**Kick-off: nano quadcopter for programmers**

We sell kits and boards online to students and hobby programmers. They want a palm-sized quadcopter to fly in a room and reprogram at a desk. We plan 6,000 a year. It ships by post and gets flown into furniture within the hour, so breakage in transit and crash returns will decide whether we earn anything.

What it has to do:

- Weigh no more than 22 g ready to fly. Fit a 160 mm circle with the rotors turning, and stand no higher than 30 mm.
- Lift 10 g of the customer's own hardware.
- Hover for 0.115 h (6.9 minutes) without payload. That figure goes on the product page.
- Charge and take new firmware through an ordinary USB Micro-B cable, from a port that gives 0.5 A. It should reach 80 % charge within 30 minutes.
- Fly under our existing 2.4 GHz computer dongle, across a 30 m hall.
- Accept our add-on cards, which use a 2 x 10 pin field at 1.27 mm pitch.
- Survive a fall from 1 m onto a hard floor, in any attitude.
- Let an owner with a soldering iron replace a propeller or a motor. We will sell the spares, and every repair at home is a return we don't handle.

It is for indoor use, in dry air at room temperature.

We aim to sell at 90 dollars, which leaves about 30 for parts, assembly and the first year's share of tooling.

We assemble, mill, turn and 3D print in house. Outside, we have regular suppliers for sheet metal, castings, extrusions, plastic and rubber moulding, circuit boards with assembly, die-cut goods and springs, and the usual catalogue distributors.

Please come back with a layout, the numbers behind it, and a plain list of what you can't yet promise.

**Design reasoning**

**What the hover time allows**

The hover time is the hardest line in the brief. Hover power rises with mass to the power of 1.5, so every gram costs about half a minute. I aim for 19 g, although 22 g is allowed. With 10 g of payload the four rotors then carry 29 g, or 7.25 g each, against 4.75 g each when empty.

A larger cell looks like the easy way out. A 170 mAh lithium-polymer cell with its protection board and tape weighs 4.8 g. In proportion, 300 mAh weighs 8.5 g and takes the craft to 22.7 g, over the limit. A size in between would fit and hover longer, but its mass also has to be stopped in every fall. This layout has 170 mAh, which holds 0.17 x 3.7 = 0.63 Wh. At 5.4 W that is 0.1165 h, so there is almost nothing to spare. Landing with 2 % left already misses the brief, so the cell must after all grow to a size in between, worked out together with the mass of the propeller guards.

**The board carries the motors**

The usual layout is a moulded frame with a circuit board on it. A plain polypropylene tray, 35 mm square and 1.2 mm thick, weighs 35 x 35 x 1.2 x 0.0009 = 1.3 g. With a board as thick as mine that makes 20.3 g, and the hover drops to about 6.3 minutes, which misses the brief even on the whole cell. A thinner board could win the mass back, but the tray would still need its own mould and one more step of assembly. So the board itself grows four arms and becomes the airframe.

It is FR4, 1.6 mm thick, with four copper layers. The motor axes lie 45 mm from the centre, and the arms are 2.1 mm wide. Full thrust of 11 g is 0.11 N. At the arm's root, 23 mm from the axis, that gives 2.5 N mm on a section modulus of 2.1 x 1.6² / 6 = 0.90 mm³, or 2.8 MPa. Flight is no load at all. A crash is: at 400 MPa the bare arm breaks under about 16 N at the motor. I run the arms into the body in tangent curves, so there is no notch at the root, and let the motor mounts cover the straight part of each arm.

**Rotors and motors**

Brushless motors would last longer, but each needs six switches in place of one, 24 in all instead of four. The 30 dollar target speaks against them. I take coreless brushed motors, 6 mm across and 15 mm long, with the propeller straight on the 0.8 mm shaft. There is no gearing.

The 160 mm circle would admit 60 mm propellers, as 90 + 60 = 150 mm. For the same lift and blade shape, torque grows with diameter. I expect 11 g to cost 0.55 mN m at 47 mm and 22,000 rpm, so at 60 mm it would cost 0.70. The motor is rated at 0.55 mN m, with a peak of 1.1. I stay at 47 mm. Neighbouring discs then pass nearly 17 mm apart.

Hover takes about 14,500 rpm and 0.24 mN m; with full payload it takes 0.36. The motor's own bronze bushes carry the rotor, and the pull of 0.11 N bears on the lower one. Opposite rotors turn the same way and neighbours turn opposite ways, so a speed difference between the two hands gives yaw.

The propellers are injection moulded in black PA6, one cavity for each hand. At 22,000 rpm a blade of 0.1 g, centred 13 mm out, pulls with about 7 N. Its root is 3.8 mm wide and 0.9 mm thick, so the stress is under 3 MPa. One blade of the clockwise propeller has a raised triangle, because an owner will mix up the spares.

**Holding a motor without a screw**

Glue is light, but nobody can change a glued motor. I want one moulding that grips the motor, grips the arm and serves as the foot. A motor, its gap and its hub stack to 20.2 mm. With the can 2.6 mm above the floor the craft is 22.8 mm high; a separate 10 mm leg under each motor would take it over the 30 mm limit.

The mount is an 8 mm cup with a channel toward the board. A slot makes a collet of the cup, and three ribs grip the can on a circle of 5.84 mm. The channel has to be a tunnel round the arm. A plain tunnel needs a slide with a core pin 2.3 x 1.75 mm and almost 20 mm long, which is slow and fragile. I cross the channel with two bridges above the arm and three below, never over one another, so a two-plate mould forms it without a slide. The 24,000 mounts a year, all alike, share the cost of that mould.

The middle lower bridge is split into a clip. Its sloping jaws drop into a shallow seat in both edges of the arm and press the arm up against the upper bridges. That takes up the play that a board's thickness tolerance leaves. I expect a straight push of about 20 N to put the mount on, still to be tested. The material is clarified polypropylene; polycarbonate could craze under strains that never relax. Polypropylene creeps under them instead, so the grip that is left on motor and arm after months has to be tested.

**Cell on top, wires underneath**

A cell under the board would be better shielded, but the board's underside is 6.4 mm from the floor and the cell is 6.7 mm thick. It would land on its pouch. So the cell goes on top, on a die-cut foam pad 1.5 mm thick. The sensors and the charger are 0.9 mm high, so the pouch clears them by 0.6 mm. The pad is a C that goes round them, because foam that presses on a gyroscope would disturb it.

The processor and the USB socket go underneath. The antenna sits on a corner of the board, clear of the cell, and the 2 x 10 field lies beside the cell, where a card can reach it.

Each motor's two wires leave its end cap downward, turn inside the foot, and run twisted through a groove under the arm to a pair of plated holes. The cell's two leads loop round to the root of one arm. At full thrust the motors draw 4 x 0.8 = 3.2 A, and the cell gives 25 x 0.17 = 4.25 A. All four starting at once take about 5.9 A; the cell is specified for 8.5 A over 10 s, and its protection board for 8 A.

I set the charge to about 0.42 A. That is inside the cell's 3 C, and inside the port's 0.5 A while the craft is switched off. Switched on, its electronics and an add-on card can take another 0.1 A, which would make 0.52 A, or 0.56 A if the charger chip runs 10 % high, as it may. The power button's latch therefore stops the charger while the craft is switched on.

The charger's temperature sensor comes with the cell, glued to the underside of the pouch in the open side of the C, and two thin leads take it to the board. Soldered to the board under the cell, it would read the board, and a cell still hot from flight could be charged and catch fire.

**Building and repairing it**

The board is populated and tested first. A motor's wires are twisted and fed through its mount, the motor is pushed down to its ledge, and the mount is pressed onto the arm until it latches. The wires are soldered from above and clipped to 0.6 mm. Propellers follow, then the pad and the cell, with the temperature sensor already on its pouch.

Repair runs backwards, and the cell stays on. All four pairs of holes in one row would be tidier, but the joints of two motors would lie under the pad, and those of a third under the cell's taped end. For these the owner would have to peel off the cell, and a pouch bent or pierced in the peeling can catch fire. So each pair has its own place on bare board clear of the cell.

**Check against the brief**

- Mass: met as modelled, 19 g; to be weighed again with the guards, the larger cell and its cover. They may add 3 g between them, of which a cell of 237 mAh takes 67 x 4.8 / 170 = 1.9 g and leaves 1.1 g for all four guards and the cover.
- Circle: met, 90 + 47 = 137 mm.
- Height: met, 22.8 mm.
- Payload of 10 g: to be tested. Lift is 44 g on paper against 29 g, or 32 g once those 3 g are used up; a tired cell may give only 36 g.
- Hover of 0.115 h: missed. The 0.1165 h assumes that the whole cell is used; with 2 % left it is 0.98 x 0.1165 = 0.114 h. At 22 g hover takes 5.4 x (22 / 19)^1.5 = 6.7 W, and 237 mAh, the most that could charge in time, would last 0.13 h on the same terms. Still to be worked out are a cell between 170 and 237 mAh that a supplier can confirm, and how it shares the 3 g with the guards and the cover. The model doesn't have the larger cell, and it holds up the release.
- 80 % charge in 30 minutes: to be tested. At a steady 0.42 A it takes 0.8 x 170 / 420 h, or 19 minutes; at 0.38 A, from a chip that runs 10 % low, it takes 21.5, and a cell of up to 0.5 x 380 / 0.8 = 237 mAh stays inside the 30 if the current holds steady. It tapers as the cell fills, so 237 mAh is an upper bound, and the true one has to be worked out from the supplier's charging curve.
- USB Micro-B: the socket is met, and so is the 0.5 A. With the craft switched off the charger takes at most 0.42 x 1.1 = 0.46 A; with it switched on the charger rests, and the remainder takes 0.1 A. Loading firmware over the cable is to be tested.
- Card field: met as 2 x 10 bare holes at 1.27 mm; the owner has to solder in a header.
- Dongle across 30 m: to be tested.
- Fall from 1 m: to be tested. This is my main worry, since a broken arm is a lost board, and the propellers have no guard. At the 22 g allowed, the fall brings 0.022 x 9.81 x 1 = 0.22 J. At 20 GPa a bare arm bends about 4.5 mm before it breaks, and so takes up 16 x 4.5 / 2 = 36 mJ; all four take 0.14 J. What the mounts and guards can take up must be worked out before release, and the arms widened if it falls short. The pouch also lies bare on top, and one pierced by a corner of furniture can catch fire; a cover for it isn't in the model yet, which holds up the release, and has to come out of the same 3 g.
- Propeller guards: missed. The propellers can cut a finger or an eye, so each mount must carry a light ring round its propeller, for which the 160 mm circle has room. Still to be worked out are a ring and spokes that keep a finger off the blades at 1.1 / 4 = 0.28 g a mount, less the cover's share, and how they leave the mount's two-plate mould. The model doesn't have the guards, and they hold up its release.
- Repair at home: to be tested. Propellers and mounts pull off, and the joints of all four motors can be reached with the cell in place.
- Breakage in the post: not shown. A box that keeps loads off the arms, propellers and cell still has to be designed and drop-tested.
- Cost: not costed. The board as airframe, brushed motors and one mount from a mould without slides all serve it, but quotes for parts, assembly and tooling, with the guards, the larger cell and its cover, have yet to be added up against the 30 dollars.

One more weak spot remains. At full thrust the motors run right at their rated torque, and their brushes wear. A life test must show how many flights they last, and whether the firmware has to limit full thrust.

design.py (build123d, millimetres) builds the pieces and their assembly, and ends with product, the parts list, where each made piece names the folder of its shop programs. Its other words: bodies: what moves as one, the first standing still; joins: how the copies of a body hold; joints: a tree, each at 0 in the pose drawn; cables: drawn only; order: each copy with the way it comes from, and how far; show: about six seconds of the product at work; carries: the load of its use; yearly: how many are made in a year; spec: the ratings, loads, sizes and flows of such a product; drives: what moves each axis; tools: tool points with their payload; balances: it walks, flies, swims or balances; tolerances: datums, sizes and fits that matter, by piece.

FILE: design.py
import functools
import math

from build123d import *


# ---- Airframe: arm M1 points along -y, M2 along -x, M3 along +y, M4 along +x
MOTOR_RADIUS = 45
ARM_ANGLES = (-90, 180, 90, 0)
SPINS = (1, -1, 1, -1)  # 1: counterclockwise from above
BLADE_ANGLES = (16, 65, 2.5, 253)
BOARD_Z, BOARD_T = 6.4, 1.6
BOARD_TOP = BOARD_Z + BOARD_T

# ---- Coreless motor 6 x 15, from the face of its end cap
MOTOR_D, MOTOR_L, MOTOR_Z = 6, 15, 2.6
SHAFT_D, SHAFT_OUT = 0.8, 3.5
CAN_WALL, CAN_EDGE, CAN_MOUTH_D = 0.3, 0.4, 5.0
CAP_RIM, CAP_FLOOR, CAP_H, CAP_BORE = 0.4, 0.9, 2.8, 4.2
SLEEVE_D, SLEEVE_BORE, SLEEVE_FLANGE = 2.0, 1.5, 0.9
BUSH_L, BUSH_PLAY, END_PLAY = 1.5, 0.03, 0.05
MAGNET_D, MAGNET_Z, MAGNET_L = 4.2, 4.4, 9.2
WINDING_D, WINDING_BORE, WINDING_Z, WINDING_L = 5.15, 4.45, 3.3, 10.2
COMMUTATOR_D, COMMUTATOR_Z, COMMUTATOR_FLANGE, SEGMENTS = 1.4, 1.4, 0.7, 5
BRUSH_T, BRUSH_W, BRUSH_Z = 0.1, 0.7, 1.8
BRUSH_POST, BRUSH_ANGLE, LEAD_Y = 1.2, 55, 1.45  # each wire leaves the end cap under a brush's post

# ---- Frame board, from its centre
ARM_W, ARM_LEAD_IN = 2.1, 0.15
ARM_STOP = 3.7  # from the motor's axis to the lips of the mount, which stop the arm's end short of the can
ARM_END = MOTOR_RADIUS - ARM_STOP
SEAT_AT, SEAT_L, SEAT_DEPTH, SEAT_RAMP = 14, 1.6, 0.06, 0.2  # from the motor's axis: a shallow seat in both edges, which the mount's clip drops into
ROOT_START, ROOT_KNEE, WAIST, STAR_FLANK = 22, (17.6, 1.95), (15.5, 5.1), (18.8, 16.9)
STAR, STAR_HOLE_D = 17.6, 1.0
TAB_X0, TAB_X1, TAB_Y, TAB_SLANT = 6.4, 15, -16.9, 1.0  # ledge for the USB socket
ROUTER_R = 0.8
FIELD_AT, FIELD_PITCH, FIELD_ROWS, FIELD_HOLE_D = (11.7, 0), 1.27, 10, 0.65  # 2 x 10 header, 1.27 mm pitch
WIRE_PITCH, WIRE_HOLE_D, LEAD_HOLE_D = 1.8, 0.7, 0.8
MOTOR_PADS = [(-11.6, -14.4), (-12.4, -6.6), (-5.6, 12.7), (5.6, 12.7)]  # on bare board, so that the cell stays on in a repair
CELL_PADS, CHARGE_PADS, SERIAL_PADS, THERMISTOR_PADS = (-13.1, -2.7), (14.0, -9.6), (2.4, 5.9), (10.9, -8.2)

# ---- Parts that are soldered to the board: place, and length, width, height
USB_AT, USB_SIZE, USB_MOUTH, USB_FLARE = (10.9, -17.6), (7.5, 5.0, 2.45), (6.9, 1.85), 0.3  # USB 2.0 Micro-B receptacle
ANTENNA_AT, ANTENNA_SIZE, ANTENNA_ANGLE = (14.0, 14.0), (6.0, 2.0, 1.2), 45
BUTTON_AT, BUTTON_SIZE, BUTTON_ANGLE = (-14.9, -11.6), (3.0, 2.0, 1.2), 75
CHIP_H = 0.9
IMU_AT, IMU_W = (0, -1.5), 4
COMPASS_AT, COMPASS_W = (4.6, -8.0), 3
CHARGER_AT, CHARGER_W = (-8.7, -2.6), 3

# ---- Motor mount, from the motor's axis on the floor; the channel runs toward -x
CUP_D, CUP_H, CUP_BORE, CUP_HOLE_D = 8, 10.6, MOTOR_D + 0.06, 5.2
CUP_FOOT_R, CUP_RIM_R, CUP_LEAD_IN, TIE_R = 0.6, 0.3, 0.3, 0.8
SLOT_W = 1.0  # between the collet's jaws, for the two wires
RIB_R, RIB_BITE = 0.4, 0.08  # only the ribs touch the can; the jaws spring back between them
CUP_RIBS, CUP_RIB_L = (0, 105, -105), 6.6
# The middle lower bridge is a clip: its two halves spring apart, and their sloping faces press the arm's lower corners up against the upper bridges
CLIP_BITE, CLIP_ANGLE, CLIP_L = 0.22, 25, 1.2  # sideways, each half; from upright; along the arm
CLIP_REACH = ARM_W / 2 - SEAT_DEPTH - CLIP_BITE
DRAFT, SHUT_OFF = 0.6, 4
TUNNEL_W, TUNNEL_FLOOR, TUNNEL_R = ARM_W + 0.2, BOARD_Z - 0.15, 0.1  # room for a wide arm and a thick board
WALL, CHANNEL_L, CHANNEL_Z0 = 0.9, 23.2, 5.8
CHANNEL_W, CHANNEL_Z1 = TUNNEL_W + 2 * WALL, BOARD_TOP + WALL
FLARE_FROM, FLARE_W, FLARE_R, NOSE_L, NOSE_DROP = 6.2, 5.9, 20, 3, 1.1
UPPER_BRIDGES, WINDOW_R = ((7.8, 11.9), (16.1, 20.0)), 0.5
RAMP_L, RAMP_ANGLE = 1.1, 20  # under each upper bridge: leads in the arm's end, which the clip lifts on its way
LOWER_BRIDGES = ((5.6, 7.5), (12.6, 15.4), (20.3, CHANNEL_L))
KEEL_Z, KEEL_W, GROOVE_W, GROOVE_Z0 = 4.0, 2.6, 1.2, 5.2  # wire way under the arm
SLIT_W = 0.8  # between the halves of the clip, too narrow for the twisted pair to drop through

# ---- Propeller, from the foot of its hub; the blade lies along +x and leads with +y
PROP_Z, HUB_D, HUB_H, HUB_EDGE = MOTOR_Z + MOTOR_L + 0.8, 3.8, 4.4, 0.25
HUB_BORE, HUB_LEAD_IN = SHAFT_D + 0.04, 0.3  # guides the shaft
HUB_GRIP, HUB_GRIP_L = SHAFT_D - 0.05, 0.9  # three short flats at the top of the bore take the press, which a thumb can give
HUB_SEAT = MOTOR_Z + MOTOR_L + SHAFT_OUT - PROP_Z  # the shaft's end stops on a shoulder, which keeps the hub off the motor
HUB_DISH_D, HUB_DISH_DEPTH, HUB_VENT_D = 2.6, 0.15, 0.5
# radius, trailing edge, leading edge, height of the mean line at y = 0, blade angle, thickness
BLADE_ROWS = ((0.8, -1.4, 1.4, 2.15, 30, 0.95), (2, -1.9, 1.9, 2.25, 27, 0.9), (3.5, -2.4, 2.45, 2.35, 24, 0.9), (6, -2.95, 3.1, 2.5, 19.5, 0.85),
              (8.5, -3.45, 3.55, 2.6, 17, 0.8), (11, -3.85, 3.9, 2.65, 15.5, 0.8), (13.5, -4.1, 4.15, 2.7, 14, 0.75), (16, -4.25, 4.3, 2.7, 12.5, 0.75),
              (18, -4.25, 4.25, 2.7, 12, 0.7), (19.5, -4.1, 4.0, 2.75, 11.5, 0.7), (21, -3.85, 3.35, 2.75, 11, 0.7), (22, -3.55, 2.5, 2.75, 10.5, 0.65),
              (22.8, -3.15, 1.0, 2.75, 10, 0.5), (23.3, -2.4, -0.8, 2.75, 10, 0.3))
CAMBER_R = 16
BLADE_EDGE_T = 0.25  # the blade and its trailing edge are as thin as the melt fills
AEROFOIL = ((0.025, 0.5), (0.1, 0.85), (0.3, 1), (0.6, 1), (0.85, 0.8))  # share of the chord from the round nose, share of the thickness
MARK_AT, MARK_L, MARK_H = 5.2, 2.2, 0.1

# ---- Cell 671723, from the middle of the wound stack's underside, and its pad, from the board's centre
CELL_AT, CELL_H, POUCH_W, POUCH_L = (0, -3.6), 6.7, 17, 23
CELL_SIDE_R, CELL_END_R = 2.7, 1.4
CELL_DENT, CREASE_PITCH, CREASE_DEPTH, CREASES = (13.6, 3.6), 0.6, 0.15, 3
LIP_T, LIP_Z0, LIP_Z1, LIP_EAR = 0.3, 0.6, 3.6, 0.8
TERRACE_L, TERRACE_Z, TERRACE_T = 3, 0.8, 0.4
CELL_W, CELL_L = POUCH_W + 2 * LIP_T, POUCH_L - TERRACE_L  # over the folded seals; of the stack alone
TAPE_T, TAPE_L, TAPE_H, TAPE_R, TAPE_LAP = 0.1, 5.2, 4.5, 0.6, 2.2
GUARD_SIZE = (14, 3.4, 0.6)  # protection board
CELL_LEAD_D, CELL_LEAD_Y, CELL_LEAD_Z = 1.1, (3.9, 2.7), 2.35
# The foam tape lies on the bare board, round the sensors and clear of the charger, and holds the pouch off every part.
# It gives way over one small capacitor; all wire ends are clipped to 0.6 above the board.
PAD_T, PAD_R = 1.5, 0.8
PAD_OUTLINE = ((-11.2, -11), (-6, -11.8), (1.2, -11.8), (1.2, -5.8), (-2.7, -5.8), (-2.7, 3.6), (5.2, 3.6), (5.2, 6.6),
               (-1.8, 6.6), (-3, 7.4), (-7.3, 7.4), (-7.3, 1), (-5.9, -0.4), (-5.9, -7.7), (-9.7, -7.7))
CELL_Z = BOARD_TOP + PAD_T
# The charger's thermistor, glued under the pouch in the open side of the pad
THERMISTOR_AT, THERMISTOR_SIZE, THERMISTOR_LEAD_D = (4.6, -4.6), (2.0, 1.0, 0.8), 0.3

# ---- Wires
WIRE_D, TWIST_PITCH = 0.5, 9
WIRE_BEND = 3 * WIRE_D
GROOVE_Z = (BOARD_Z + GROOVE_Z0) / 2
# corners of the way from the end cap, under the motor and up the slot into the groove, in the mount's frame: x, half the pair's width, z
CUP_WAY = ((0, LEAD_Y, MOTOR_Z), (0, LEAD_Y, MOTOR_Z - WIRE_BEND), (-2.05, 0.45, MOTOR_Z - WIRE_BEND), (-3.5, WIRE_D / 2, 1.8),
           (-3.5, WIRE_D / 2, GROOVE_Z), (-LOWER_BRIDGES[0][0], WIRE_D / 2, GROOVE_Z))
# each twisted pair, from its channel's mouth under the board's parts to where it opens toward its pads
PAIR_WAYS = (((-0.3, -18.4, 5.4), (-3, -14, 4.8), (-7.8, -12.2, 4.6)),
             ((-18.4, -0.3, 5.4), (-15, -2.6, 4.6)),
             ((-0.3, 18.4, 5.4), (-2.2, 14.9, 4.6)),
             ((18.5, 0.6, 5.5), (12, 5.5, 4.8), (9, 10.2, 4.6)))
# the cell's red and black leads, from the tape round to the root of arm M2
LEAD_WAYS = (((-15.6, 7.5, 10.8), (-16.8, 2.8, 10.3)), ((-14.6, 6, 11.9), (-15.9, 0.6, 11.3)))
LEAD_DIVE = (0.5, -0.5, -0.7)

ON_FLOOR = (Align.CENTER, Align.CENTER, Align.MIN)


def pair(centre, angle=0):
    """The two holes of a wire pair."""
    step = Vector(WIRE_PITCH / 2, 0).rotate(Axis.Z, angle)
    return [(centre[0] + s * step.X, centre[1] + s * step.Y) for s in (-1, 1)]


def board_outline():
    with BuildSketch() as seat:
        Trapezoid(SEAT_L + 2 * SEAT_RAMP, SEAT_DEPTH, math.degrees(math.atan2(SEAT_DEPTH, SEAT_RAMP)), align=(Align.CENTER, Align.MIN))
        fillet(seat.vertices().group_by(Axis.Y)[-1], ROUTER_R)
    with BuildSketch() as outline:
        with BuildLine():
            Polyline((ARM_END, 0), (ARM_END, ARM_W / 2 - ARM_LEAD_IN), (ARM_END - ARM_LEAD_IN, ARM_W / 2), (ROOT_START, ARM_W / 2))
            root = TangentArc((ROOT_START, ARM_W / 2), ROOT_KNEE, tangent=(-1, 0))
            knee = TangentArc(ROOT_KNEE, WAIST, tangent=root % 1)
            flank = TangentArc(WAIST, STAR_FLANK, tangent=knee % 1)
            mirror(about=Plane(origin=(0, 0, 0), z_dir=(1, -1, 0)))
            TangentArc(STAR_FLANK, STAR_FLANK[::-1], tangent=flank % 1)
            mirror(about=Plane.YZ)
            mirror(about=Plane.XZ)
        make_face()
        Polygon((TAB_X0, TAB_Y), (TAB_X1, TAB_Y), (TAB_X1, TAB_Y + 2), (TAB_X0 - TAB_SLANT, TAB_Y + 2), align=None)
        fillet([v for v in outline.vertices() if WAIST[1] + 0.1 < v.X < TAB_X1 and v.Y < -WAIST[0] + 0.1], ROUTER_R)
        with PolarLocations(MOTOR_RADIUS - SEAT_AT, len(ARM_ANGLES)), PolarLocations(ARM_W / 2, 2, start_angle=90):
            add(seat.sketch, rotation=90, mode=Mode.SUBTRACT)
    return outline.sketch


def make_frame_board():
    outline = board_outline()
    with BuildPart() as board:
        extrude(outline, amount=BOARD_T, dir=(0, 0, 1))
        with GridLocations(2 * STAR, 2 * STAR, 2, 2):
            Hole(STAR_HOLE_D / 2)
        with Locations(FIELD_AT), GridLocations(FIELD_PITCH, FIELD_PITCH, 2, FIELD_ROWS):
            Hole(FIELD_HOLE_D / 2)
        with Locations(*[hole for centre in (*MOTOR_PADS, CHARGE_PADS, SERIAL_PADS, THERMISTOR_PADS) for hole in pair(centre)]):
            Hole(WIRE_HOLE_D / 2)
        with Locations(*pair(CELL_PADS, 90)):
            Hole(LEAD_HOLE_D / 2)
    return board.part


def lean(height, angle=DRAFT):
    return height * math.tan(math.radians(angle))


def cup_slot(reach):
    """The slot toward the arm, which makes a collet of the cup. It is narrowest ahead of the arm's end, where its lips are the stop."""
    with BuildSketch(Plane.YZ) as section:
        Polygon((SLOT_W / 2 + lean(TUNNEL_FLOOR, SHUT_OFF), 0), (SLOT_W / 2, TUNNEL_FLOOR), (SLOT_W / 2 + lean(BOARD_T), BOARD_TOP), (TUNNEL_W / 2, BOARD_TOP),
                (TUNNEL_W / 2 + lean(CUP_H - BOARD_TOP), CUP_H), (0, CUP_H), (0, 0), align=None)
        mirror(about=Plane.YZ)
    return extrude(section.sketch, amount=reach, dir=(-1, 0, 0), mode=Mode.PRIVATE)


def groove_section():
    with BuildSketch(Plane.YZ) as section:
        with Locations((0, GROOVE_Z0)):
            Rectangle(GROOVE_W, TUNNEL_FLOOR - GROOVE_Z0, align=(Align.CENTER, Align.MIN))
        fillet(section.vertices().group_by(Axis.Y)[0], WIRE_D)
    return section.sketch


def clip_section(x, reach):
    """A triangle across the tunnel's lower corner, whose ends lie in wall and floor; its face passes the arm's underside at reach from the middle."""
    below, above = BOARD_Z - TUNNEL_FLOOR + 0.1, 0.9
    foot, head = reach - lean(below, CLIP_ANGLE), reach + lean(above, CLIP_ANGLE)
    return Face(Wire.make_polygon([(x, foot, BOARD_Z - below), (x, head, BOARD_Z + above), (x, head, BOARD_Z - below)]))


def windows(bridges, rounded, radius):
    """The gaps between a row of bridges, counted from the cup; one of them has round corners."""
    stops = (0, *[x for bridge in bridges for x in bridge], CHANNEL_L + 1)
    with BuildSketch(Plane.XY.offset(TUNNEL_FLOOR)) as gaps:
        for k, (start, end) in enumerate(zip(stops[::2], stops[1::2])):
            with Locations((-(start + end) / 2, 0)):
                if k == rounded:
                    RectangleRounded(end - start, TUNNEL_W, radius)
                else:
                    Rectangle(end - start, TUNNEL_W)
    return gaps.sketch


def make_motor_mount():
    slot, groove = cup_slot(CUP_D / 2 + 0.5), groove_section()
    # the upper bridges are the clip's spring, and the first lower one ties the collet's jaws, so their corners are round
    upper_windows, lower_windows = windows(UPPER_BRIDGES, 1, WINDOW_R), windows(LOWER_BRIDGES, 0, TIE_R)
    (first, last), clear = LOWER_BRIDGES[1], ARM_W / 2 + 0.05
    clip = [clip_section(-x, reach) for x, reach in ((first, clear), (SEAT_AT - CLIP_L / 2, CLIP_REACH), (SEAT_AT + CLIP_L / 2, CLIP_REACH), (last, clear))]
    with BuildSketch(Plane.YZ) as tunnel:
        with Locations((0, TUNNEL_FLOOR)):
            Rectangle(TUNNEL_W, BOARD_TOP - TUNNEL_FLOOR, align=(Align.CENTER, Align.MIN))
        fillet(tunnel.vertices().group_by(Axis.Y)[-1], TUNNEL_R)
    with BuildPart() as mount:
        # channel, flared toward the cup and drafted both ways from the tunnel's floor
        with BuildSketch(Plane.XY.offset(TUNNEL_FLOOR), mode=Mode.PRIVATE) as plan:
            Polygon((-CHANNEL_L, -CHANNEL_W / 2), (-FLARE_FROM, -CHANNEL_W / 2), (-2, -FLARE_W / 2), (-2, FLARE_W / 2), (-FLARE_FROM, CHANNEL_W / 2),
                    (-CHANNEL_L, CHANNEL_W / 2), align=None)
            fillet(plan.vertices().group_by(Axis.X)[1], FLARE_R)
        extrude(plan.sketch, amount=CHANNEL_Z1 - TUNNEL_FLOOR, taper=2 * DRAFT)
        extrude(plan.sketch, amount=CHANNEL_Z0 - TUNNEL_FLOOR, taper=2 * DRAFT)
        with BuildSketch(Plane.XZ):
            Polygon((-CHANNEL_L, CHANNEL_Z1 - NOSE_DROP), (-CHANNEL_L + NOSE_L, CHANNEL_Z1), (-CHANNEL_L, CHANNEL_Z1), align=None)
        extrude(amount=CHANNEL_W, both=True, mode=Mode.SUBTRACT)
        fillet([e for e in mount.edges() if abs(e.center().Y) > 1 and e.center().Z > BOARD_TOP], CUP_RIM_R)
        # keels under the lower bridges
        for start, end in LOWER_BRIDGES:
            with BuildSketch(Plane.YZ.offset(-start)):
                Polygon((-KEEL_W / 2, KEEL_Z), (KEEL_W / 2, KEEL_Z), (CHANNEL_W / 2 - 0.3, CHANNEL_Z0), (-CHANNEL_W / 2 + 0.3, CHANNEL_Z0), align=None)
            extrude(amount=start - end + lean(TUNNEL_FLOOR - CHANNEL_Z0, 2 * DRAFT) * (end == CHANNEL_L))
        # tunnel for the arm: each window lies over or under a bridge, so the mould needs no slide
        extrude(tunnel.sketch, amount=CHANNEL_L, dir=(-1, 0, 0), mode=Mode.SUBTRACT)
        extrude(upper_windows, amount=CHANNEL_Z1 - TUNNEL_FLOOR, dir=(0, 0, 1), mode=Mode.SUBTRACT)
        extrude(lower_windows, amount=TUNNEL_FLOOR - KEEL_Z, dir=(0, 0, -1), mode=Mode.SUBTRACT)
        # ramps under the upper bridges, which run out in the windows
        for _, end in UPPER_BRIDGES:
            extrude(Pos(RAMP_L - end, 0, 0) * tunnel.sketch, amount=2 * RAMP_L, dir=Vector(-1, 0, 0).rotate(Axis.Y, RAMP_ANGLE), mode=Mode.SUBTRACT)
        # clip and wire way
        jaw = loft(clip, ruled=True)
        mirror(jaw, about=Plane.XZ)
        extrude(groove, amount=CHANNEL_L, dir=(-1, 0, 0), mode=Mode.SUBTRACT)
        with Locations((-SEAT_AT, 0, KEEL_Z)):
            Box(last - first, SLIT_W, TUNNEL_FLOOR - KEEL_Z, align=ON_FLOOR, mode=Mode.SUBTRACT)
        # lead-in for the arm
        with BuildSketch(Plane.XY.offset(TUNNEL_FLOOR)):
            Polygon((-CHANNEL_L, -TUNNEL_W / 2 - 0.2), (-CHANNEL_L + 1, -TUNNEL_W / 2), (-CHANNEL_L + 1, TUNNEL_W / 2),
                    (-CHANNEL_L, TUNNEL_W / 2 + 0.2), align=None)
        extrude(amount=CHANNEL_Z1 - TUNNEL_FLOOR, mode=Mode.SUBTRACT)
        # cup
        with BuildSketch(Plane.XZ) as cup:
            Polygon((0, 0), (CUP_D / 2 - lean(TUNNEL_FLOOR), 0), (CUP_D / 2, TUNNEL_FLOOR), (CUP_D / 2 - lean(CUP_H - TUNNEL_FLOOR), CUP_H), (0, CUP_H), align=None)
            fillet(cup.vertices().group_by(Axis.Y)[0].sort_by(Axis.X)[-1], CUP_FOOT_R)
            fillet(cup.vertices().group_by(Axis.Y)[-1].sort_by(Axis.X)[-1], CUP_RIM_R)
        revolve(axis=Axis.Z)
        # drafted bore; the motor stops on a ledge, with room for its wires below
        mouth = CUP_BORE / 2 + lean(CUP_H - MOTOR_Z)
        with BuildSketch(Plane.XZ):
            Polygon((0, 0), (CUP_HOLE_D / 2 - lean(MOTOR_Z, 2), 0), (CUP_HOLE_D / 2, MOTOR_Z), (CUP_BORE / 2, MOTOR_Z),
                    (mouth, CUP_H - CUP_LEAD_IN), (mouth + CUP_LEAD_IN, CUP_H), (0, CUP_H), align=None)
        revolve(axis=Axis.Z, mode=Mode.SUBTRACT)
        add(slot, mode=Mode.SUBTRACT)
        # room for the arm's end, up to the lips
        with Locations((-ARM_STOP, 0, TUNNEL_FLOOR)):
            Box(1, TUNNEL_W, BOARD_TOP - TUNNEL_FLOOR, align=(Align.MAX, Align.CENTER, Align.MIN), mode=Mode.SUBTRACT)
        # ribs, without draft; they run out in a cone that leads the can in
        with Locations(*[Rot(0, 0, angle) * Pos(MOTOR_D / 2 - RIB_BITE + RIB_R, 0, MOTOR_Z) for angle in CUP_RIBS]):
            Cylinder(RIB_R, CUP_RIB_L, align=ON_FLOOR)
            with Locations((0, 0, CUP_RIB_L)):
                Cone(RIB_R, RIB_R / 4, 1, align=ON_FLOOR)
    return mount.part


def mean_line(row, y, lift=0.0):
    """A point of a blade section's cambered line, or one that lies lift above it."""
    radius, _, _, height, angle, _ = row
    return Vector(radius, y, height + lean(y, angle) - y ** 2 / (2 * CAMBER_R) + lift)


def blade_section(row):
    _, trailing, leading, _, _, thickness = row
    half = [*AEROFOIL, (1, BLADE_EDGE_T / thickness)]
    stations = [(side, along, share) for side, run in ((1, half[::-1]), (0, [(0, 0)]), (-1, half)) for along, share in run]
    points = [mean_line(row, leading + along * (trailing - leading), side * share * thickness / 2) for side, along, share in stations]
    skin = Edge.make_spline(points, parameters=[-side * math.sqrt(along) for side, along, _ in stations])
    return Face(Wire([skin, Edge.make_line(points[-1], points[0])]))


@functools.cache
def make_blade():
    sections = [blade_section(row) for row in BLADE_ROWS]
    with BuildPart() as blade:
        loft(sections)
    return blade.part


def make_propeller_ccw():
    blade = make_blade()
    with BuildPart() as propeller:
        with BuildSketch(Plane.XZ) as hub:
            Polygon((HUB_GRIP / 2 + HUB_LEAD_IN, 0), (HUB_D / 2, 0), (HUB_D / 2, HUB_H), (HUB_DISH_D / 2, HUB_H),
                    (HUB_DISH_D / 2 - HUB_DISH_DEPTH / 2, HUB_H - HUB_DISH_DEPTH), (HUB_VENT_D / 2, HUB_H - HUB_DISH_DEPTH),
                    (HUB_VENT_D / 2, HUB_LEAD_IN + (HUB_GRIP - HUB_VENT_D) / 2), align=None)
            fillet(hub.vertices().group_by(Axis.X)[-1], HUB_EDGE)
        revolve(axis=Axis.Z)
        Cylinder(HUB_BORE / 2, HUB_SEAT - HUB_GRIP_L, align=ON_FLOOR, mode=Mode.SUBTRACT)
        with BuildSketch():
            Circle(HUB_BORE / 2)
            RegularPolygon(HUB_GRIP / 2, 3, major_radius=False, mode=Mode.INTERSECT)
        extrude(amount=HUB_SEAT, mode=Mode.SUBTRACT)
        with PolarLocations(0, 2):
            add(blade)
    return propeller.part


def make_propeller_cw():
    other_hand, blade = make_propeller_ccw(), make_blade()
    with BuildPart() as mark:
        with BuildSketch(), Locations((MARK_AT, 0)):
            RegularPolygon(2 * MARK_L / 3, 3)
        extrude(amount=HUB_H)
        add(Pos(0, 0, MARK_H) * blade, mode=Mode.INTERSECT)
    with BuildPart() as propeller:
        add([other_hand, mark.part])
        mirror(about=Plane.XZ, mode=Mode.REPLACE)
    return propeller.part


def make_adhesive_pad():
    with BuildPart() as pad:
        with BuildSketch() as outline:
            Polygon(*PAD_OUTLINE, align=None)
            fillet(outline.vertices(), PAD_R)
        extrude(amount=PAD_T)
    return pad.part


def tube(outside, bore, z, length):
    with BuildPart() as part:
        with BuildSketch(Plane.XY.offset(z)):
            Circle(outside / 2)
            Circle(bore / 2, mode=Mode.SUBTRACT)
        extrude(amount=length)
    return part.part


def make_motor_can():
    with BuildPart() as can:
        with Locations((0, 0, CAP_RIM)):
            Cylinder(MOTOR_D / 2, MOTOR_L - CAP_RIM, align=ON_FLOOR)
        fillet(can.edges().sort_by(Axis.Z)[-1], CAN_EDGE)
        Cylinder(MOTOR_D / 2 - CAN_WALL, MOTOR_L - CAN_WALL, align=ON_FLOOR, mode=Mode.SUBTRACT)
        Hole(CAN_MOUTH_D / 2)
    return can.part


def make_motor_end_cap():
    with BuildPart() as cap:
        Cylinder(MOTOR_D / 2 - 0.1, CAP_RIM, align=ON_FLOOR)
        Cylinder(MOTOR_D / 2 - CAN_WALL, CAP_H, align=ON_FLOOR)
        with Locations((0, 0, CAP_FLOOR)):
            Cylinder(CAP_BORE / 2, CAP_H, align=ON_FLOOR, mode=Mode.SUBTRACT)
    return cap.part


def make_motor_brush():
    """A leaf on a post that stands on the end cap's floor, over its wire."""
    with BuildPart() as brush:
        with Locations((BRUSH_POST, COMMUTATOR_D / 2 + 0.01, CAP_FLOOR)):
            Box(0.5, 3 * BRUSH_T, BRUSH_Z + BRUSH_W - CAP_FLOOR, align=(Align.CENTER, Align.MIN, Align.MIN))
        with Locations((BRUSH_POST, COMMUTATOR_D / 2 + 0.01, BRUSH_Z)):
            Box(BRUSH_POST + 0.7, BRUSH_T, BRUSH_W, align=(Align.MAX, Align.MIN, Align.MIN))
    return brush.part


def make_motor_sleeve():
    with BuildPart() as sleeve:
        with BuildSketch(Plane.XZ):
            inside, shoulder = MOTOR_D / 2 - CAN_WALL, MOTOR_L - CAN_WALL
            Polygon((SLEEVE_BORE / 2, MAGNET_Z), (SLEEVE_D / 2, MAGNET_Z), (SLEEVE_D / 2, MOTOR_L - SLEEVE_FLANGE), (inside, MOTOR_L - SLEEVE_FLANGE),
                    (inside, shoulder), (CAN_MOUTH_D / 2, shoulder), (CAN_MOUTH_D / 2, MOTOR_L), (SLEEVE_BORE / 2, MOTOR_L), align=None)
        revolve(axis=Axis.Z)
    return sleeve.part


def make_motor_bush():
    return tube(SLEEVE_BORE, SHAFT_D + BUSH_PLAY, 0, BUSH_L)


def make_motor_magnet():
    return tube(MAGNET_D, SLEEVE_D, MAGNET_Z, MAGNET_L)


def make_motor_winding():
    return tube(WINDING_D, WINDING_BORE, WINDING_Z, WINDING_L)


def make_motor_commutator():
    with BuildPart() as commutator:
        with Locations((0, 0, COMMUTATOR_Z)):
            Cylinder(COMMUTATOR_D / 2, WINDING_Z - COMMUTATOR_Z, align=ON_FLOOR)
            with PolarLocations(COMMUTATOR_D / 2, SEGMENTS):
                Box(0.2, 0.1, WINDING_Z - COMMUTATOR_Z, align=ON_FLOOR, mode=Mode.SUBTRACT)
        with Locations((0, 0, WINDING_Z)):
            Cylinder(WINDING_BORE / 2, COMMUTATOR_FLANGE, align=ON_FLOOR)
            # the propeller's pull bears on the lower bush through this boss
            Cylinder(COMMUTATOR_D / 2, MAGNET_Z - WINDING_Z - END_PLAY, align=ON_FLOOR)
        Hole(SHAFT_D / 2)
    return commutator.part


def make_motor_shaft():
    with BuildPart() as shaft:
        with Locations((0, 0, CAP_FLOOR + END_PLAY)):
            Cylinder(SHAFT_D / 2, MOTOR_L + SHAFT_OUT - CAP_FLOOR - END_PLAY, align=ON_FLOOR)
        chamfer(shaft.edges().filter_by(GeomType.CIRCLE), 0.1)
    return shaft.part


def make_battery_cell():
    with BuildPart() as cell:
        # wound stack in its pouch
        with BuildSketch(Plane.XZ):
            with Locations((0, CELL_H / 2)):
                RectangleRounded(POUCH_W + 0.1, CELL_H, CELL_SIDE_R)
        extrude(amount=CELL_L / 2, both=True)
        fillet(cell.faces().sort_by(Axis.Y)[0].edges(), CELL_END_R)
        fillet(cell.faces().sort_by(Axis.Y)[-1].edges(), CELL_END_R / 2)
        # the foil sinks in over the turns of the winding at the closed end
        for k in range(CREASES):
            with BuildSketch(Plane.XZ.offset(CELL_L / 2 - k * CREASE_DEPTH)):
                with Locations((0, CELL_H / 2)):
                    SlotOverall(*[size - 2 * k * CREASE_PITCH for size in CELL_DENT])
            extrude(amount=-CREASE_DEPTH, taper=50, mode=Mode.SUBTRACT)
        # side seals, folded up against the stack; each ends in an ear
        with BuildSketch(Plane.YZ.offset(CELL_W / 2)) as seal:
            Polygon((-CELL_L / 2 - LIP_EAR, LIP_Z0), (CELL_L / 2, LIP_Z0), (CELL_L / 2, LIP_Z1), (-CELL_L / 2 + 1, LIP_Z1), align=None)
            fillet(seal.vertices().group_by(Axis.Y)[-1].sort_by(Axis.X)[0], CELL_END_R)
        lip = extrude(amount=-LIP_T)
        mirror(lip, about=Plane.YZ)
        with Locations((0, 0, TERRACE_Z)):
            Box(CELL_W - LIP_T, CELL_L, TERRACE_T, align=ON_FLOOR)
        # sealed terrace
        with Locations((0, CELL_L / 2, TERRACE_Z)):
            Box(POUCH_W, TERRACE_L, TERRACE_T, align=(Align.CENTER, Align.MIN, Align.MIN))
    return cell.part


def make_protection_board():
    with BuildPart() as guard:
        with Locations((0, (CELL_L + TAPE_L) / 2, TERRACE_Z + TERRACE_T)):
            Box(*GUARD_SIZE, align=ON_FLOOR)
            with Locations((-1.5, 0, GUARD_SIZE[2]), (2.5, 0, GUARD_SIZE[2])):
                Box(2.9, 1.6, 1.1, align=ON_FLOOR)
    return guard.part


def make_battery_tape():
    """Polyimide tape wrapped round the terrace and the protection board."""
    with BuildPart() as tape:
        for inset, mode in ((0, Mode.ADD), (TAPE_T, Mode.SUBTRACT)):
            with BuildPart(mode=mode) as wrap:
                with Locations((0, CELL_L / 2, TERRACE_Z - TAPE_T + inset)):
                    Box(CELL_W - 2 * inset, TAPE_L - inset, TAPE_H - TERRACE_Z - 2 * inset, align=(Align.CENTER, Align.MIN, Align.MIN))
                fillet(wrap.faces().sort_by(Axis.Z)[-1].edges().sort_by(Axis.Y)[1:], TAPE_R - inset)
        # its two ends lap over the top
        with Locations((0, CELL_L / 2, TAPE_H - TAPE_T)), GridLocations(CELL_W - 2 * TAPE_R - TAPE_LAP, 0, 2, 1):
            Box(TAPE_LAP, TAPE_L - TAPE_R, TAPE_T, align=(Align.CENTER, Align.MIN, Align.MIN))
        with BuildSketch(Plane.YZ.offset(-CELL_W / 2)):
            with Locations((CELL_L / 2 + sum(CELL_LEAD_Y) / 2, CELL_LEAD_Z)):
                SlotCenterToCenter(CELL_LEAD_Y[0] - CELL_LEAD_Y[1], CELL_LEAD_D + 0.2)
        extrude(amount=2 * TAPE_T, mode=Mode.SUBTRACT)
    return tape.part


def usb_section(width, height, y):
    """The Micro-B outline, hanging from the board with its narrow side up."""
    with BuildSketch(Plane.XZ.offset(-y)) as section:
        with Locations((0, -USB_SIZE[2] / 2)):
            Rectangle(width, height)
        chamfer(section.vertices().group_by(Axis.Y)[-1], height * 0.4)
        fillet(section.vertices().group_by(Axis.Y)[0], height * 0.2)
    return section.sketch


def make_usb_socket():
    width, depth, height = USB_SIZE
    shell, mouth = usb_section(width, height, 0), usb_section(*USB_MOUTH, 0)
    with BuildPart() as socket:
        extrude(shell, amount=depth, dir=(0, 1, 0))
        # flared lips that lead the plug in
        with BuildSketch(Plane.YZ):
            Polygon((0, -height + 0.25), (-USB_FLARE, -height), (-USB_FLARE / 2, -height - USB_FLARE / 2), (0.2, -height), align=None)
            mirror(about=Plane.XZ.offset(height / 2))
        extrude(amount=width / 2 - 1.1, both=True)
        # feet
        with Locations((0, depth / 2, 0)):
            Box(width + 0.8, 1.6, 0.25, align=(Align.CENTER, Align.CENTER, Align.MAX))
        extrude(mouth, amount=3.5, dir=(0, 1, 0), mode=Mode.SUBTRACT)
        # tongue with the five contacts, and the two latch windows
        with Locations((0, 3.5, -height + 0.85)):
            Box(5, 2.7, 0.6, align=(Align.CENTER, Align.MAX, Align.CENTER))
        with Locations((0, 1.9, -height)), GridLocations(4.8, 0, 2, 1):
            Box(0.7, 1.2, 0.3, align=ON_FLOOR, mode=Mode.SUBTRACT)
    return socket.part


def make_chip_antenna():
    with BuildPart() as antenna:
        Box(*ANTENNA_SIZE, align=ON_FLOOR)
        chamfer(antenna.edges().group_by(Axis.Z)[-1], 0.1)
    return antenna.part


def make_power_button():
    length, width, height = BUTTON_SIZE
    with BuildPart() as button:
        Box(length, width, height, align=ON_FLOOR)
        chamfer(button.edges().filter_by(Axis.Z), 0.2)
        Box(length + 0.6, width / 2, 0.15, align=ON_FLOOR)
        with Locations((0, 0, height)):
            Cone(0.65, 0.5, 0.2, align=ON_FLOOR)
    return button.part


def make_chip(width):
    with BuildPart() as chip:
        Box(width, width, CHIP_H, align=ON_FLOOR)
    return chip.part


def make_thermistor():
    with BuildPart() as thermistor:
        Box(*THERMISTOR_SIZE, align=(Align.CENTER, Align.CENTER, Align.MAX))
    return thermistor.part


STATIONS = [Rot(0, 0, angle) * Pos(MOTOR_RADIUS, 0, 0) for angle in ARM_ANGLES]
MOTORS = [station * Pos(0, 0, MOTOR_Z) for station in STATIONS]
ROTORS = [Location((station.position.X, station.position.Y, PROP_Z), (0, 0, angle)) for station, angle in zip(STATIONS, BLADE_ANGLES)]

if __name__ == "__main__":
    mount, ccw, cw = make_motor_mount(), make_propeller_ccw(), make_propeller_cw()
    can, end_cap, brush, sleeve, bush = make_motor_can(), make_motor_end_cap(), make_motor_brush(), make_motor_sleeve(), make_motor_bush()
    magnet, winding, commutator, shaft = make_motor_magnet(), make_motor_winding(), make_motor_commutator(), make_motor_shaft()
    brush_sides = (Rot(0, 0, BRUSH_ANGLE), Rot(0, 0, BRUSH_ANGLE + 180))
    assembly = Compound(children=[
        Location((0, 0, BOARD_Z)) * make_frame_board(),  # Frame board-1
        Location((*USB_AT, BOARD_Z)) * make_usb_socket(),  # USB socket-1
        Location((*ANTENNA_AT, BOARD_TOP), (0, 0, ANTENNA_ANGLE)) * make_chip_antenna(),  # Chip antenna-1
        Location((*BUTTON_AT, BOARD_TOP), (0, 0, BUTTON_ANGLE)) * make_power_button(),  # Power button-1
        Location((*IMU_AT, BOARD_TOP)) * make_chip(IMU_W),  # Inertial sensor-1
        Location((*CHARGER_AT, BOARD_TOP)) * make_chip(CHARGER_W),  # Charger chip-1
        Location((*COMPASS_AT, BOARD_TOP)) * make_chip(COMPASS_W),  # Compass chip-1
        *[station * mount for station in STATIONS],  # Motor mount
        *[motor * can for motor in MOTORS],  # Motor can
        *[motor * end_cap for motor in MOTORS],  # Motor end cap
        *[motor * side * brush for motor in MOTORS for side in brush_sides],  # Motor brush
        *[motor * sleeve for motor in MOTORS],  # Motor sleeve
        *[motor * Pos(0, 0, z) * bush for motor in MOTORS for z in (MAGNET_Z, MOTOR_L - BUSH_L)],  # Motor bush
        *[motor * magnet for motor in MOTORS],  # Motor magnet
        *[motor * winding for motor in MOTORS],  # Motor winding
        *[motor * commutator for motor in MOTORS],  # Motor commutator
        *[motor * shaft for motor in MOTORS],  # Motor shaft
        *[rotor * ccw for rotor in ROTORS[0::2]],  # Propeller CCW
        *[rotor * cw for rotor in ROTORS[1::2]],  # Propeller CW
        Location((0, 0, BOARD_TOP)) * make_adhesive_pad(),  # Adhesive pad-1
        Location((*CELL_AT, CELL_Z)) * make_battery_cell(),  # Battery cell-1
        Location((*CELL_AT, CELL_Z)) * make_protection_board(),  # Battery protection board-1
        Location((*CELL_AT, CELL_Z)) * make_battery_tape(),  # Battery tape-1
        Location((*THERMISTOR_AT, CELL_Z)) * make_thermistor(),  # Thermistor-1
    ])

MOTOR = "coreless brushed DC motor 6 x 15, 3.7 V 0.8 A, 12000 rpm/V, with two leads"
BATTERY = "LiPo battery 671723, 3.7 V 0.17 Ah 25C (50C for 10 s, 3C charge), with protection board for 8 A and two leads, and thermistor with two leads"
NUMBERS = (1, 2, 3, 4)
PROPELLERS = ("Propeller CCW-1", "Propeller CW-1", "Propeller CCW-2", "Propeller CW-2")
TOP_PARTS = ("Chip antenna-1", "Power button-1", "Inertial sensor-1", "Charger chip-1", "Compass chip-1")


def turning_parts(n):
    return [f"Motor {part}-{n}" for part in ("shaft", "winding", "commutator")]


def fixed_parts(n):
    return [f"Motor {part}-{n}" for part in ("can", "end cap", "sleeve", "magnet")] + [f"Motor {part}-{2 * n - k}" for part in ("bush", "brush") for k in (1, 0)]


def cable(diameter, colour, points):
    """A wire through the points, each with its heading."""
    return {"d": diameter, "finish": f"{colour} plastic",
            "through": [["frame", [round(v, 3) for v in p], [round(v, 3) for v in way.normalized()]] for p, way in points]}


def along_curve(curve, count):
    return [(curve @ (k / count), curve % (k / count)) for k in range(count + 1)]


def bends(corners):
    """Points along the bends that round a wire's way at its corners, each with its heading."""
    points = []
    for before, corner, after in zip(corners, corners[1:], corners[2:]):
        into, out = (corner - before).normalized(), (after - corner).normalized()
        reach = WIRE_BEND * math.tan(math.radians(into.get_angle(out)) / 2)
        arc = Edge.make_tangent_arc(corner - into * reach, into, corner + out * reach)
        points += [(arc @ t, arc % t) for t in (0, 0.5, 1) if not points or (arc @ t - points[-1][0]).length > WIRE_D / 2]
    return points


def motor_wires(n):
    """Out of the end cap, up the slot, twisted along the groove and under the board, and up into their plated holes."""
    def in_mount(x, y, z):
        return (STATIONS[n - 1] * Pos(x, y, z)).position

    up, onward = Vector(0, 0, 1), [Vector(p) for p in PAIR_WAYS[n - 1]]
    to_pads = (Vector(*MOTOR_PADS[n - 1], onward[-1].Z) - onward[-1]).normalized()
    groove = Edge.make_line(in_mount(-LOWER_BRIDGES[0][0], 0, GROOVE_Z), in_mount(-CHANNEL_L, 0, GROOVE_Z))
    way = Wire([groove, Edge.make_spline([groove @ 1, *onward], tangents=[groove % 1, to_pads])])
    quarters = 4 * round(way.length / TWIST_PITCH)
    # the round pad takes white on M1 and M3, black on M2 and M4
    holes = list(zip(pair(MOTOR_PADS[n - 1]), ("white", "black")[::SPINS[n - 1]]))
    wires = []
    for side, (hole, colour) in zip((-1, 1), holes if to_pads.Y > 0 else holes[::-1]):
        points = bends([in_mount(x, side * y, z) for x, y, z in CUP_WAY])
        for k, (middle, along) in enumerate(along_curve(way, quarters)[1:-1], 1):
            offset = along.cross(up).normalized().rotate(Axis((0, 0, 0), along), 90 * k) * side * WIRE_D / 2
            points.append((middle + offset, along + along.cross(offset) * 2 * math.pi / TWIST_PITCH))
        under = Vector(*hole, onward[-1].Z)
        points += bends([way @ 1 + to_pads.cross(up) * side * WIRE_D / 2, under, Vector(*hole, BOARD_Z)])
        wires.append(cable(WIRE_D, colour, [*points, (Vector(*hole, BOARD_Z), up)]))
    return wires


def cell_leads():
    leads = []
    for y, way, hole, colour in zip(CELL_LEAD_Y, LEAD_WAYS, pair(CELL_PADS, -90), ("red", "black")):
        y, z = CELL_AT[1] + CELL_L / 2 + y, CELL_Z + CELL_LEAD_Z
        loop = Edge.make_spline([(CELL_AT[0] - CELL_W / 2, y, z), *way, (*hole, BOARD_TOP)], tangents=[(-1, 0, 0), LEAD_DIVE])
        leads.append(cable(CELL_LEAD_D, colour, [(Vector(CELL_AT[0] - GUARD_SIZE[0] / 2 + 1, y, z), loop % 0), *along_curve(loop, 8)]))
    return leads


def thermistor_leads():
    leads = []
    for side, hole in zip((-1, 1), pair(THERMISTOR_PADS)):
        start = (THERMISTOR_AT[0] + THERMISTOR_SIZE[0] / 2, THERMISTOR_AT[1] + side * THERMISTOR_LEAD_D, CELL_Z - THERMISTOR_SIZE[2] / 2)
        run = Edge.make_spline([start, (*hole, BOARD_TOP)], tangents=[(1, 0, 0), LEAD_DIVE])
        leads.append(cable(THERMISTOR_LEAD_D, "black", along_curve(run, 4)))
    return leads


def outward(n):
    return [round(v, 6) for v in STATIONS[n - 1].position / MOTOR_RADIUS]


product = {
    "name": "Nano quadcopter",
    "yearly": 6000,
    "pieces": {
        "Frame board": {"folder": "frame_board", "material": "FR4", "finish": "black"},
        "Motor mount": {"folder": "motor_mount", "material": "PP", "finish": "clear"},
        "Propeller CCW": {"folder": "propeller_ccw", "material": "PA6", "finish": "black plastic"},
        "Propeller CW": {"folder": "propeller_cw", "material": "PA6", "finish": "black plastic"},
        "Adhesive pad": {"folder": "adhesive_pad", "material": "foam", "finish": "white plastic"},
        "Motor can": {"bought": MOTOR, "material": "steel DC01", "finish": "nickel", "grams": 0.55},
        "Motor end cap": {"bought": MOTOR, "material": "PA6", "finish": "black plastic", "grams": 0.05},
        "Motor brush": {"bought": MOTOR, "material": "phosphor bronze", "finish": "brass", "grams": 0.003},
        "Motor sleeve": {"bought": MOTOR, "material": "PBT-GF30", "finish": "black plastic", "grams": 0.05},
        "Motor bush": {"bought": MOTOR, "material": "sintered bronze", "finish": "bronze", "grams": 0.015},
        "Motor magnet": {"bought": MOTOR, "material": "NdFeB", "finish": "nickel", "grams": 0.68},
        "Motor winding": {"bought": MOTOR, "material": "copper", "finish": "copper", "grams": 0.23},
        "Motor commutator": {"bought": MOTOR, "material": "PBT-GF30", "finish": "brass", "grams": 0.03},
        "Motor shaft": {"bought": MOTOR, "material": "stainless steel 420", "finish": "stainless steel", "grams": 0.07},
        "Battery cell": {"bought": BATTERY, "finish": "aluminium", "grams": 4.6},
        "Battery protection board": {"bought": BATTERY, "material": "FR4", "finish": "green plastic", "grams": 0.15},
        "Battery tape": {"bought": BATTERY, "material": "polyimide", "finish": "#dc9a10 plastic", "grams": 0.05},
        "Thermistor": {"bought": BATTERY, "finish": "black plastic", "grams": 0.004},
        "USB socket": {"bought": "USB Micro-B receptacle, surface mount, 1.8 A", "material": "stainless steel 304", "finish": "nickel", "grams": 0.2},
        "Chip antenna": {"bought": "ceramic chip antenna 2.4 GHz, 6 x 2 x 1.2", "finish": "#6f9fc0 plastic", "grams": 0.04},
        "Power button": {"bought": "tact switch 3 x 2 x 1.4, surface mount, 12 V 50 mA", "finish": "#9a8020 plastic", "grams": 0.02},
        "Inertial sensor": {"bought": "MPU-6050 gyroscope and accelerometer, QFN-24", "finish": "black plastic", "grams": 0.04},
        "Charger chip": {"bought": "MCP73833 lithium charger with thermistor input, DFN-10", "finish": "black plastic", "grams": 0.02},
        "Compass chip": {"bought": "HMC5883L magnetometer, LGA-16", "finish": "black plastic", "grams": 0.02},
    },
    "bodies": {"frame": ["Frame board-1"], **{f"rotor {n}": [*turning_parts(n), PROPELLERS[n - 1]] for n in NUMBERS}},
    # Each mount's clip also latches in its arm's seat.
    # The pad is self-adhesive on both faces and the tape on one; the cell's tabs, which the protection board is soldered to, aren't drawn
    "joins": [
        *[[part, "Frame board-1", "solder"] for part in ("USB socket-1", *TOP_PARTS)],
        *[[f"Motor mount-{n}", "Frame board-1", "press"] for n in NUMBERS],
        *[[f"Motor can-{n}", f"Motor mount-{n}", "press"] for n in NUMBERS],
        *[[PROPELLERS[n - 1], f"Motor shaft-{n}", "press"] for n in NUMBERS],
        *[["Adhesive pad-1", part, "glue"] for part in ("Frame board-1", "Battery cell-1")],
        ["Battery protection board-1", "Battery cell-1", "solder"],
        ["Battery tape-1", "Battery cell-1", "glue"],
        ["Thermistor-1", "Battery cell-1", "glue"],
    ],
    "joints": [{"name": f"M{n}", "type": "hinge", "on": "frame", "moves": f"rotor {n}", "at": list((MOTORS[n - 1] * Pos(0, 0, MOTOR_L / 2)).position),
                "axis": [0, 0, SPINS[n - 1]]} for n in NUMBERS],
    # 0.8 mN m an ampere, less friction. The propeller holds the motor to 22,000 rpm, where it lifts 11 g for 0.55 mN m; hover takes 14,500 rpm
    "drives": [{"joint": f"M{n}", "by": [f"Motor can-{n}", f"Motor winding-{n}"], "rated": 0.00055, "peak": 0.0011, "speed": 132000} for n in NUMBERS],
    "tools": [{"on": "Frame board-1", "at": [0, 0, BOARD_Z], "payload_kg": 0.01}],
    "carries": [{"on": ["Frame board-1"], "newtons": 0.1}],
    "balances": True,
    # Rails
    #   VBAT   3.0 to 4.2 V, 3.2 A at full thrust, 1.5 A at hover: the cell (good for 4.2 A), through its protection board and the red and black leads, to BT1.
    #          All four motors starting or held at once take 5.9 A from a full cell, which sags to 3.4 V; it gives 8.5 A for 10 s
    #   VBUS   5 V, 0.5 A: the USB socket, to the charger U3, its lamp and the diode D9
    #   VCOM   from USB through D9, or from the cell through Q6, 0.1 A: both regulators, the power button's latch, the blue lamp and, fused, the expansion field.
    #          The latch switches the others, and while they are on it holds the charger's thermistor input low, which stops the charge
    #   +2V8   2.8 V, 60 mA: U5, for the processor, the radio and two lamps;  +2V8A  2.8 V, 10 mA: U6, for the sensors
    # Motors M1 to M4: 0.8 A each from VBAT, through a twisted pair, to the low-side switches Q1 to Q4 (4 A) with flyback diodes D1 to D4.
    # The charger's thermistor is glued to the pouch, has two leads of its own, and stops the charge outside 3 to 45 C.
    # The processor switches the craft off on a low cell or when left idle; off, it draws about 7 uA with the protection board.
    # Gyroscope, accelerometer, compass and barometer lie on the board's I2C bus. There is no brake, encoder or stop button:
    # the power button takes the processor's supply away, and the gates' pull-downs then stop all four motors.
    "cables": [*[wire for n in NUMBERS for wire in motor_wires(n)], *cell_leads(), *thermistor_leads()],
    # Each motor's wires are twisted and fed through its mount before it is pressed in; wires and leads are soldered as their unit goes on
    "order": [
        {"put": ["Frame board-1"]},
        {"put": ["USB socket-1"], "from": [0, 0, -1], "travel": 5},
        {"put": list(TOP_PARTS), "from": [0, 0, 1], "travel": 5},
        *[step for n in NUMBERS for step in (
            {"group": f"drive {n}", "steps": [{"put": [f"Motor mount-{n}"]}, {"put": fixed_parts(n) + turning_parts(n), "from": [0, 0, 1], "travel": 12}]},
            {"put": [f"@drive {n}"], "from": outward(n), "travel": 24})],
        {"put": list(PROPELLERS), "from": [0, 0, 1], "travel": 8},
        {"put": ["Adhesive pad-1"], "from": [0, 0, 1], "travel": 10},
        {"put": ["Battery cell-1", "Battery protection board-1", "Battery tape-1", "Thermistor-1"], "from": [0, 0, 1], "travel": 15},
    ],
    "show": [
        {"light": True, "seconds": 0.3},
        *[{"move": {f"M{n}": 360}, "seconds": 0.5} for n in NUMBERS],
        {"move": {f"M{n}": 720 for n in NUMBERS}, "seconds": 0.7, "steady": True},
        {"move": {f"M{n}": 2520 for n in NUMBERS}, "seconds": 1.7, "steady": True},
        {"move": {f"M{n}": 3960 + 360 * SPINS[n - 1] for n in NUMBERS}, "seconds": 1.4, "steady": True},
    ],
    # The bands on the bores hold for the ribs and flats, which are what is gauged; that on one arm's seat holds for all four
    "tolerances": {
        "Motor mount": {"features": [{"at": [0, 0, MOTOR_Z + CUP_RIB_L / 2], "size": [-0.04, 0.04]},
                                     *[{"at": [-SEAT_AT, side * CLIP_REACH, BOARD_Z], "place": 0.05} for side in (1, -1)]]},
        **{hand: {"features": [{"at": [HUB_BORE / 2, 0, HUB_SEAT - HUB_GRIP_L / 2], "size": [-0.04, 0.02]}]} for hand in ("Propeller CCW", "Propeller CW")},
        "Frame board": {"features": [{"at": [MOTOR_RADIUS - SEAT_AT, side * (ARM_W / 2 - SEAT_DEPTH), BOARD_T / 2], "place": 0.05} for side in (1, -1)]},
    },
    # watts and hours are those of a hover without payload, on the whole cell
    "spec": {"size": [None, None, 22.8], "grams": 19, "volts": 3.7, "watts": 5.4, "run_hours": 0.115},
}
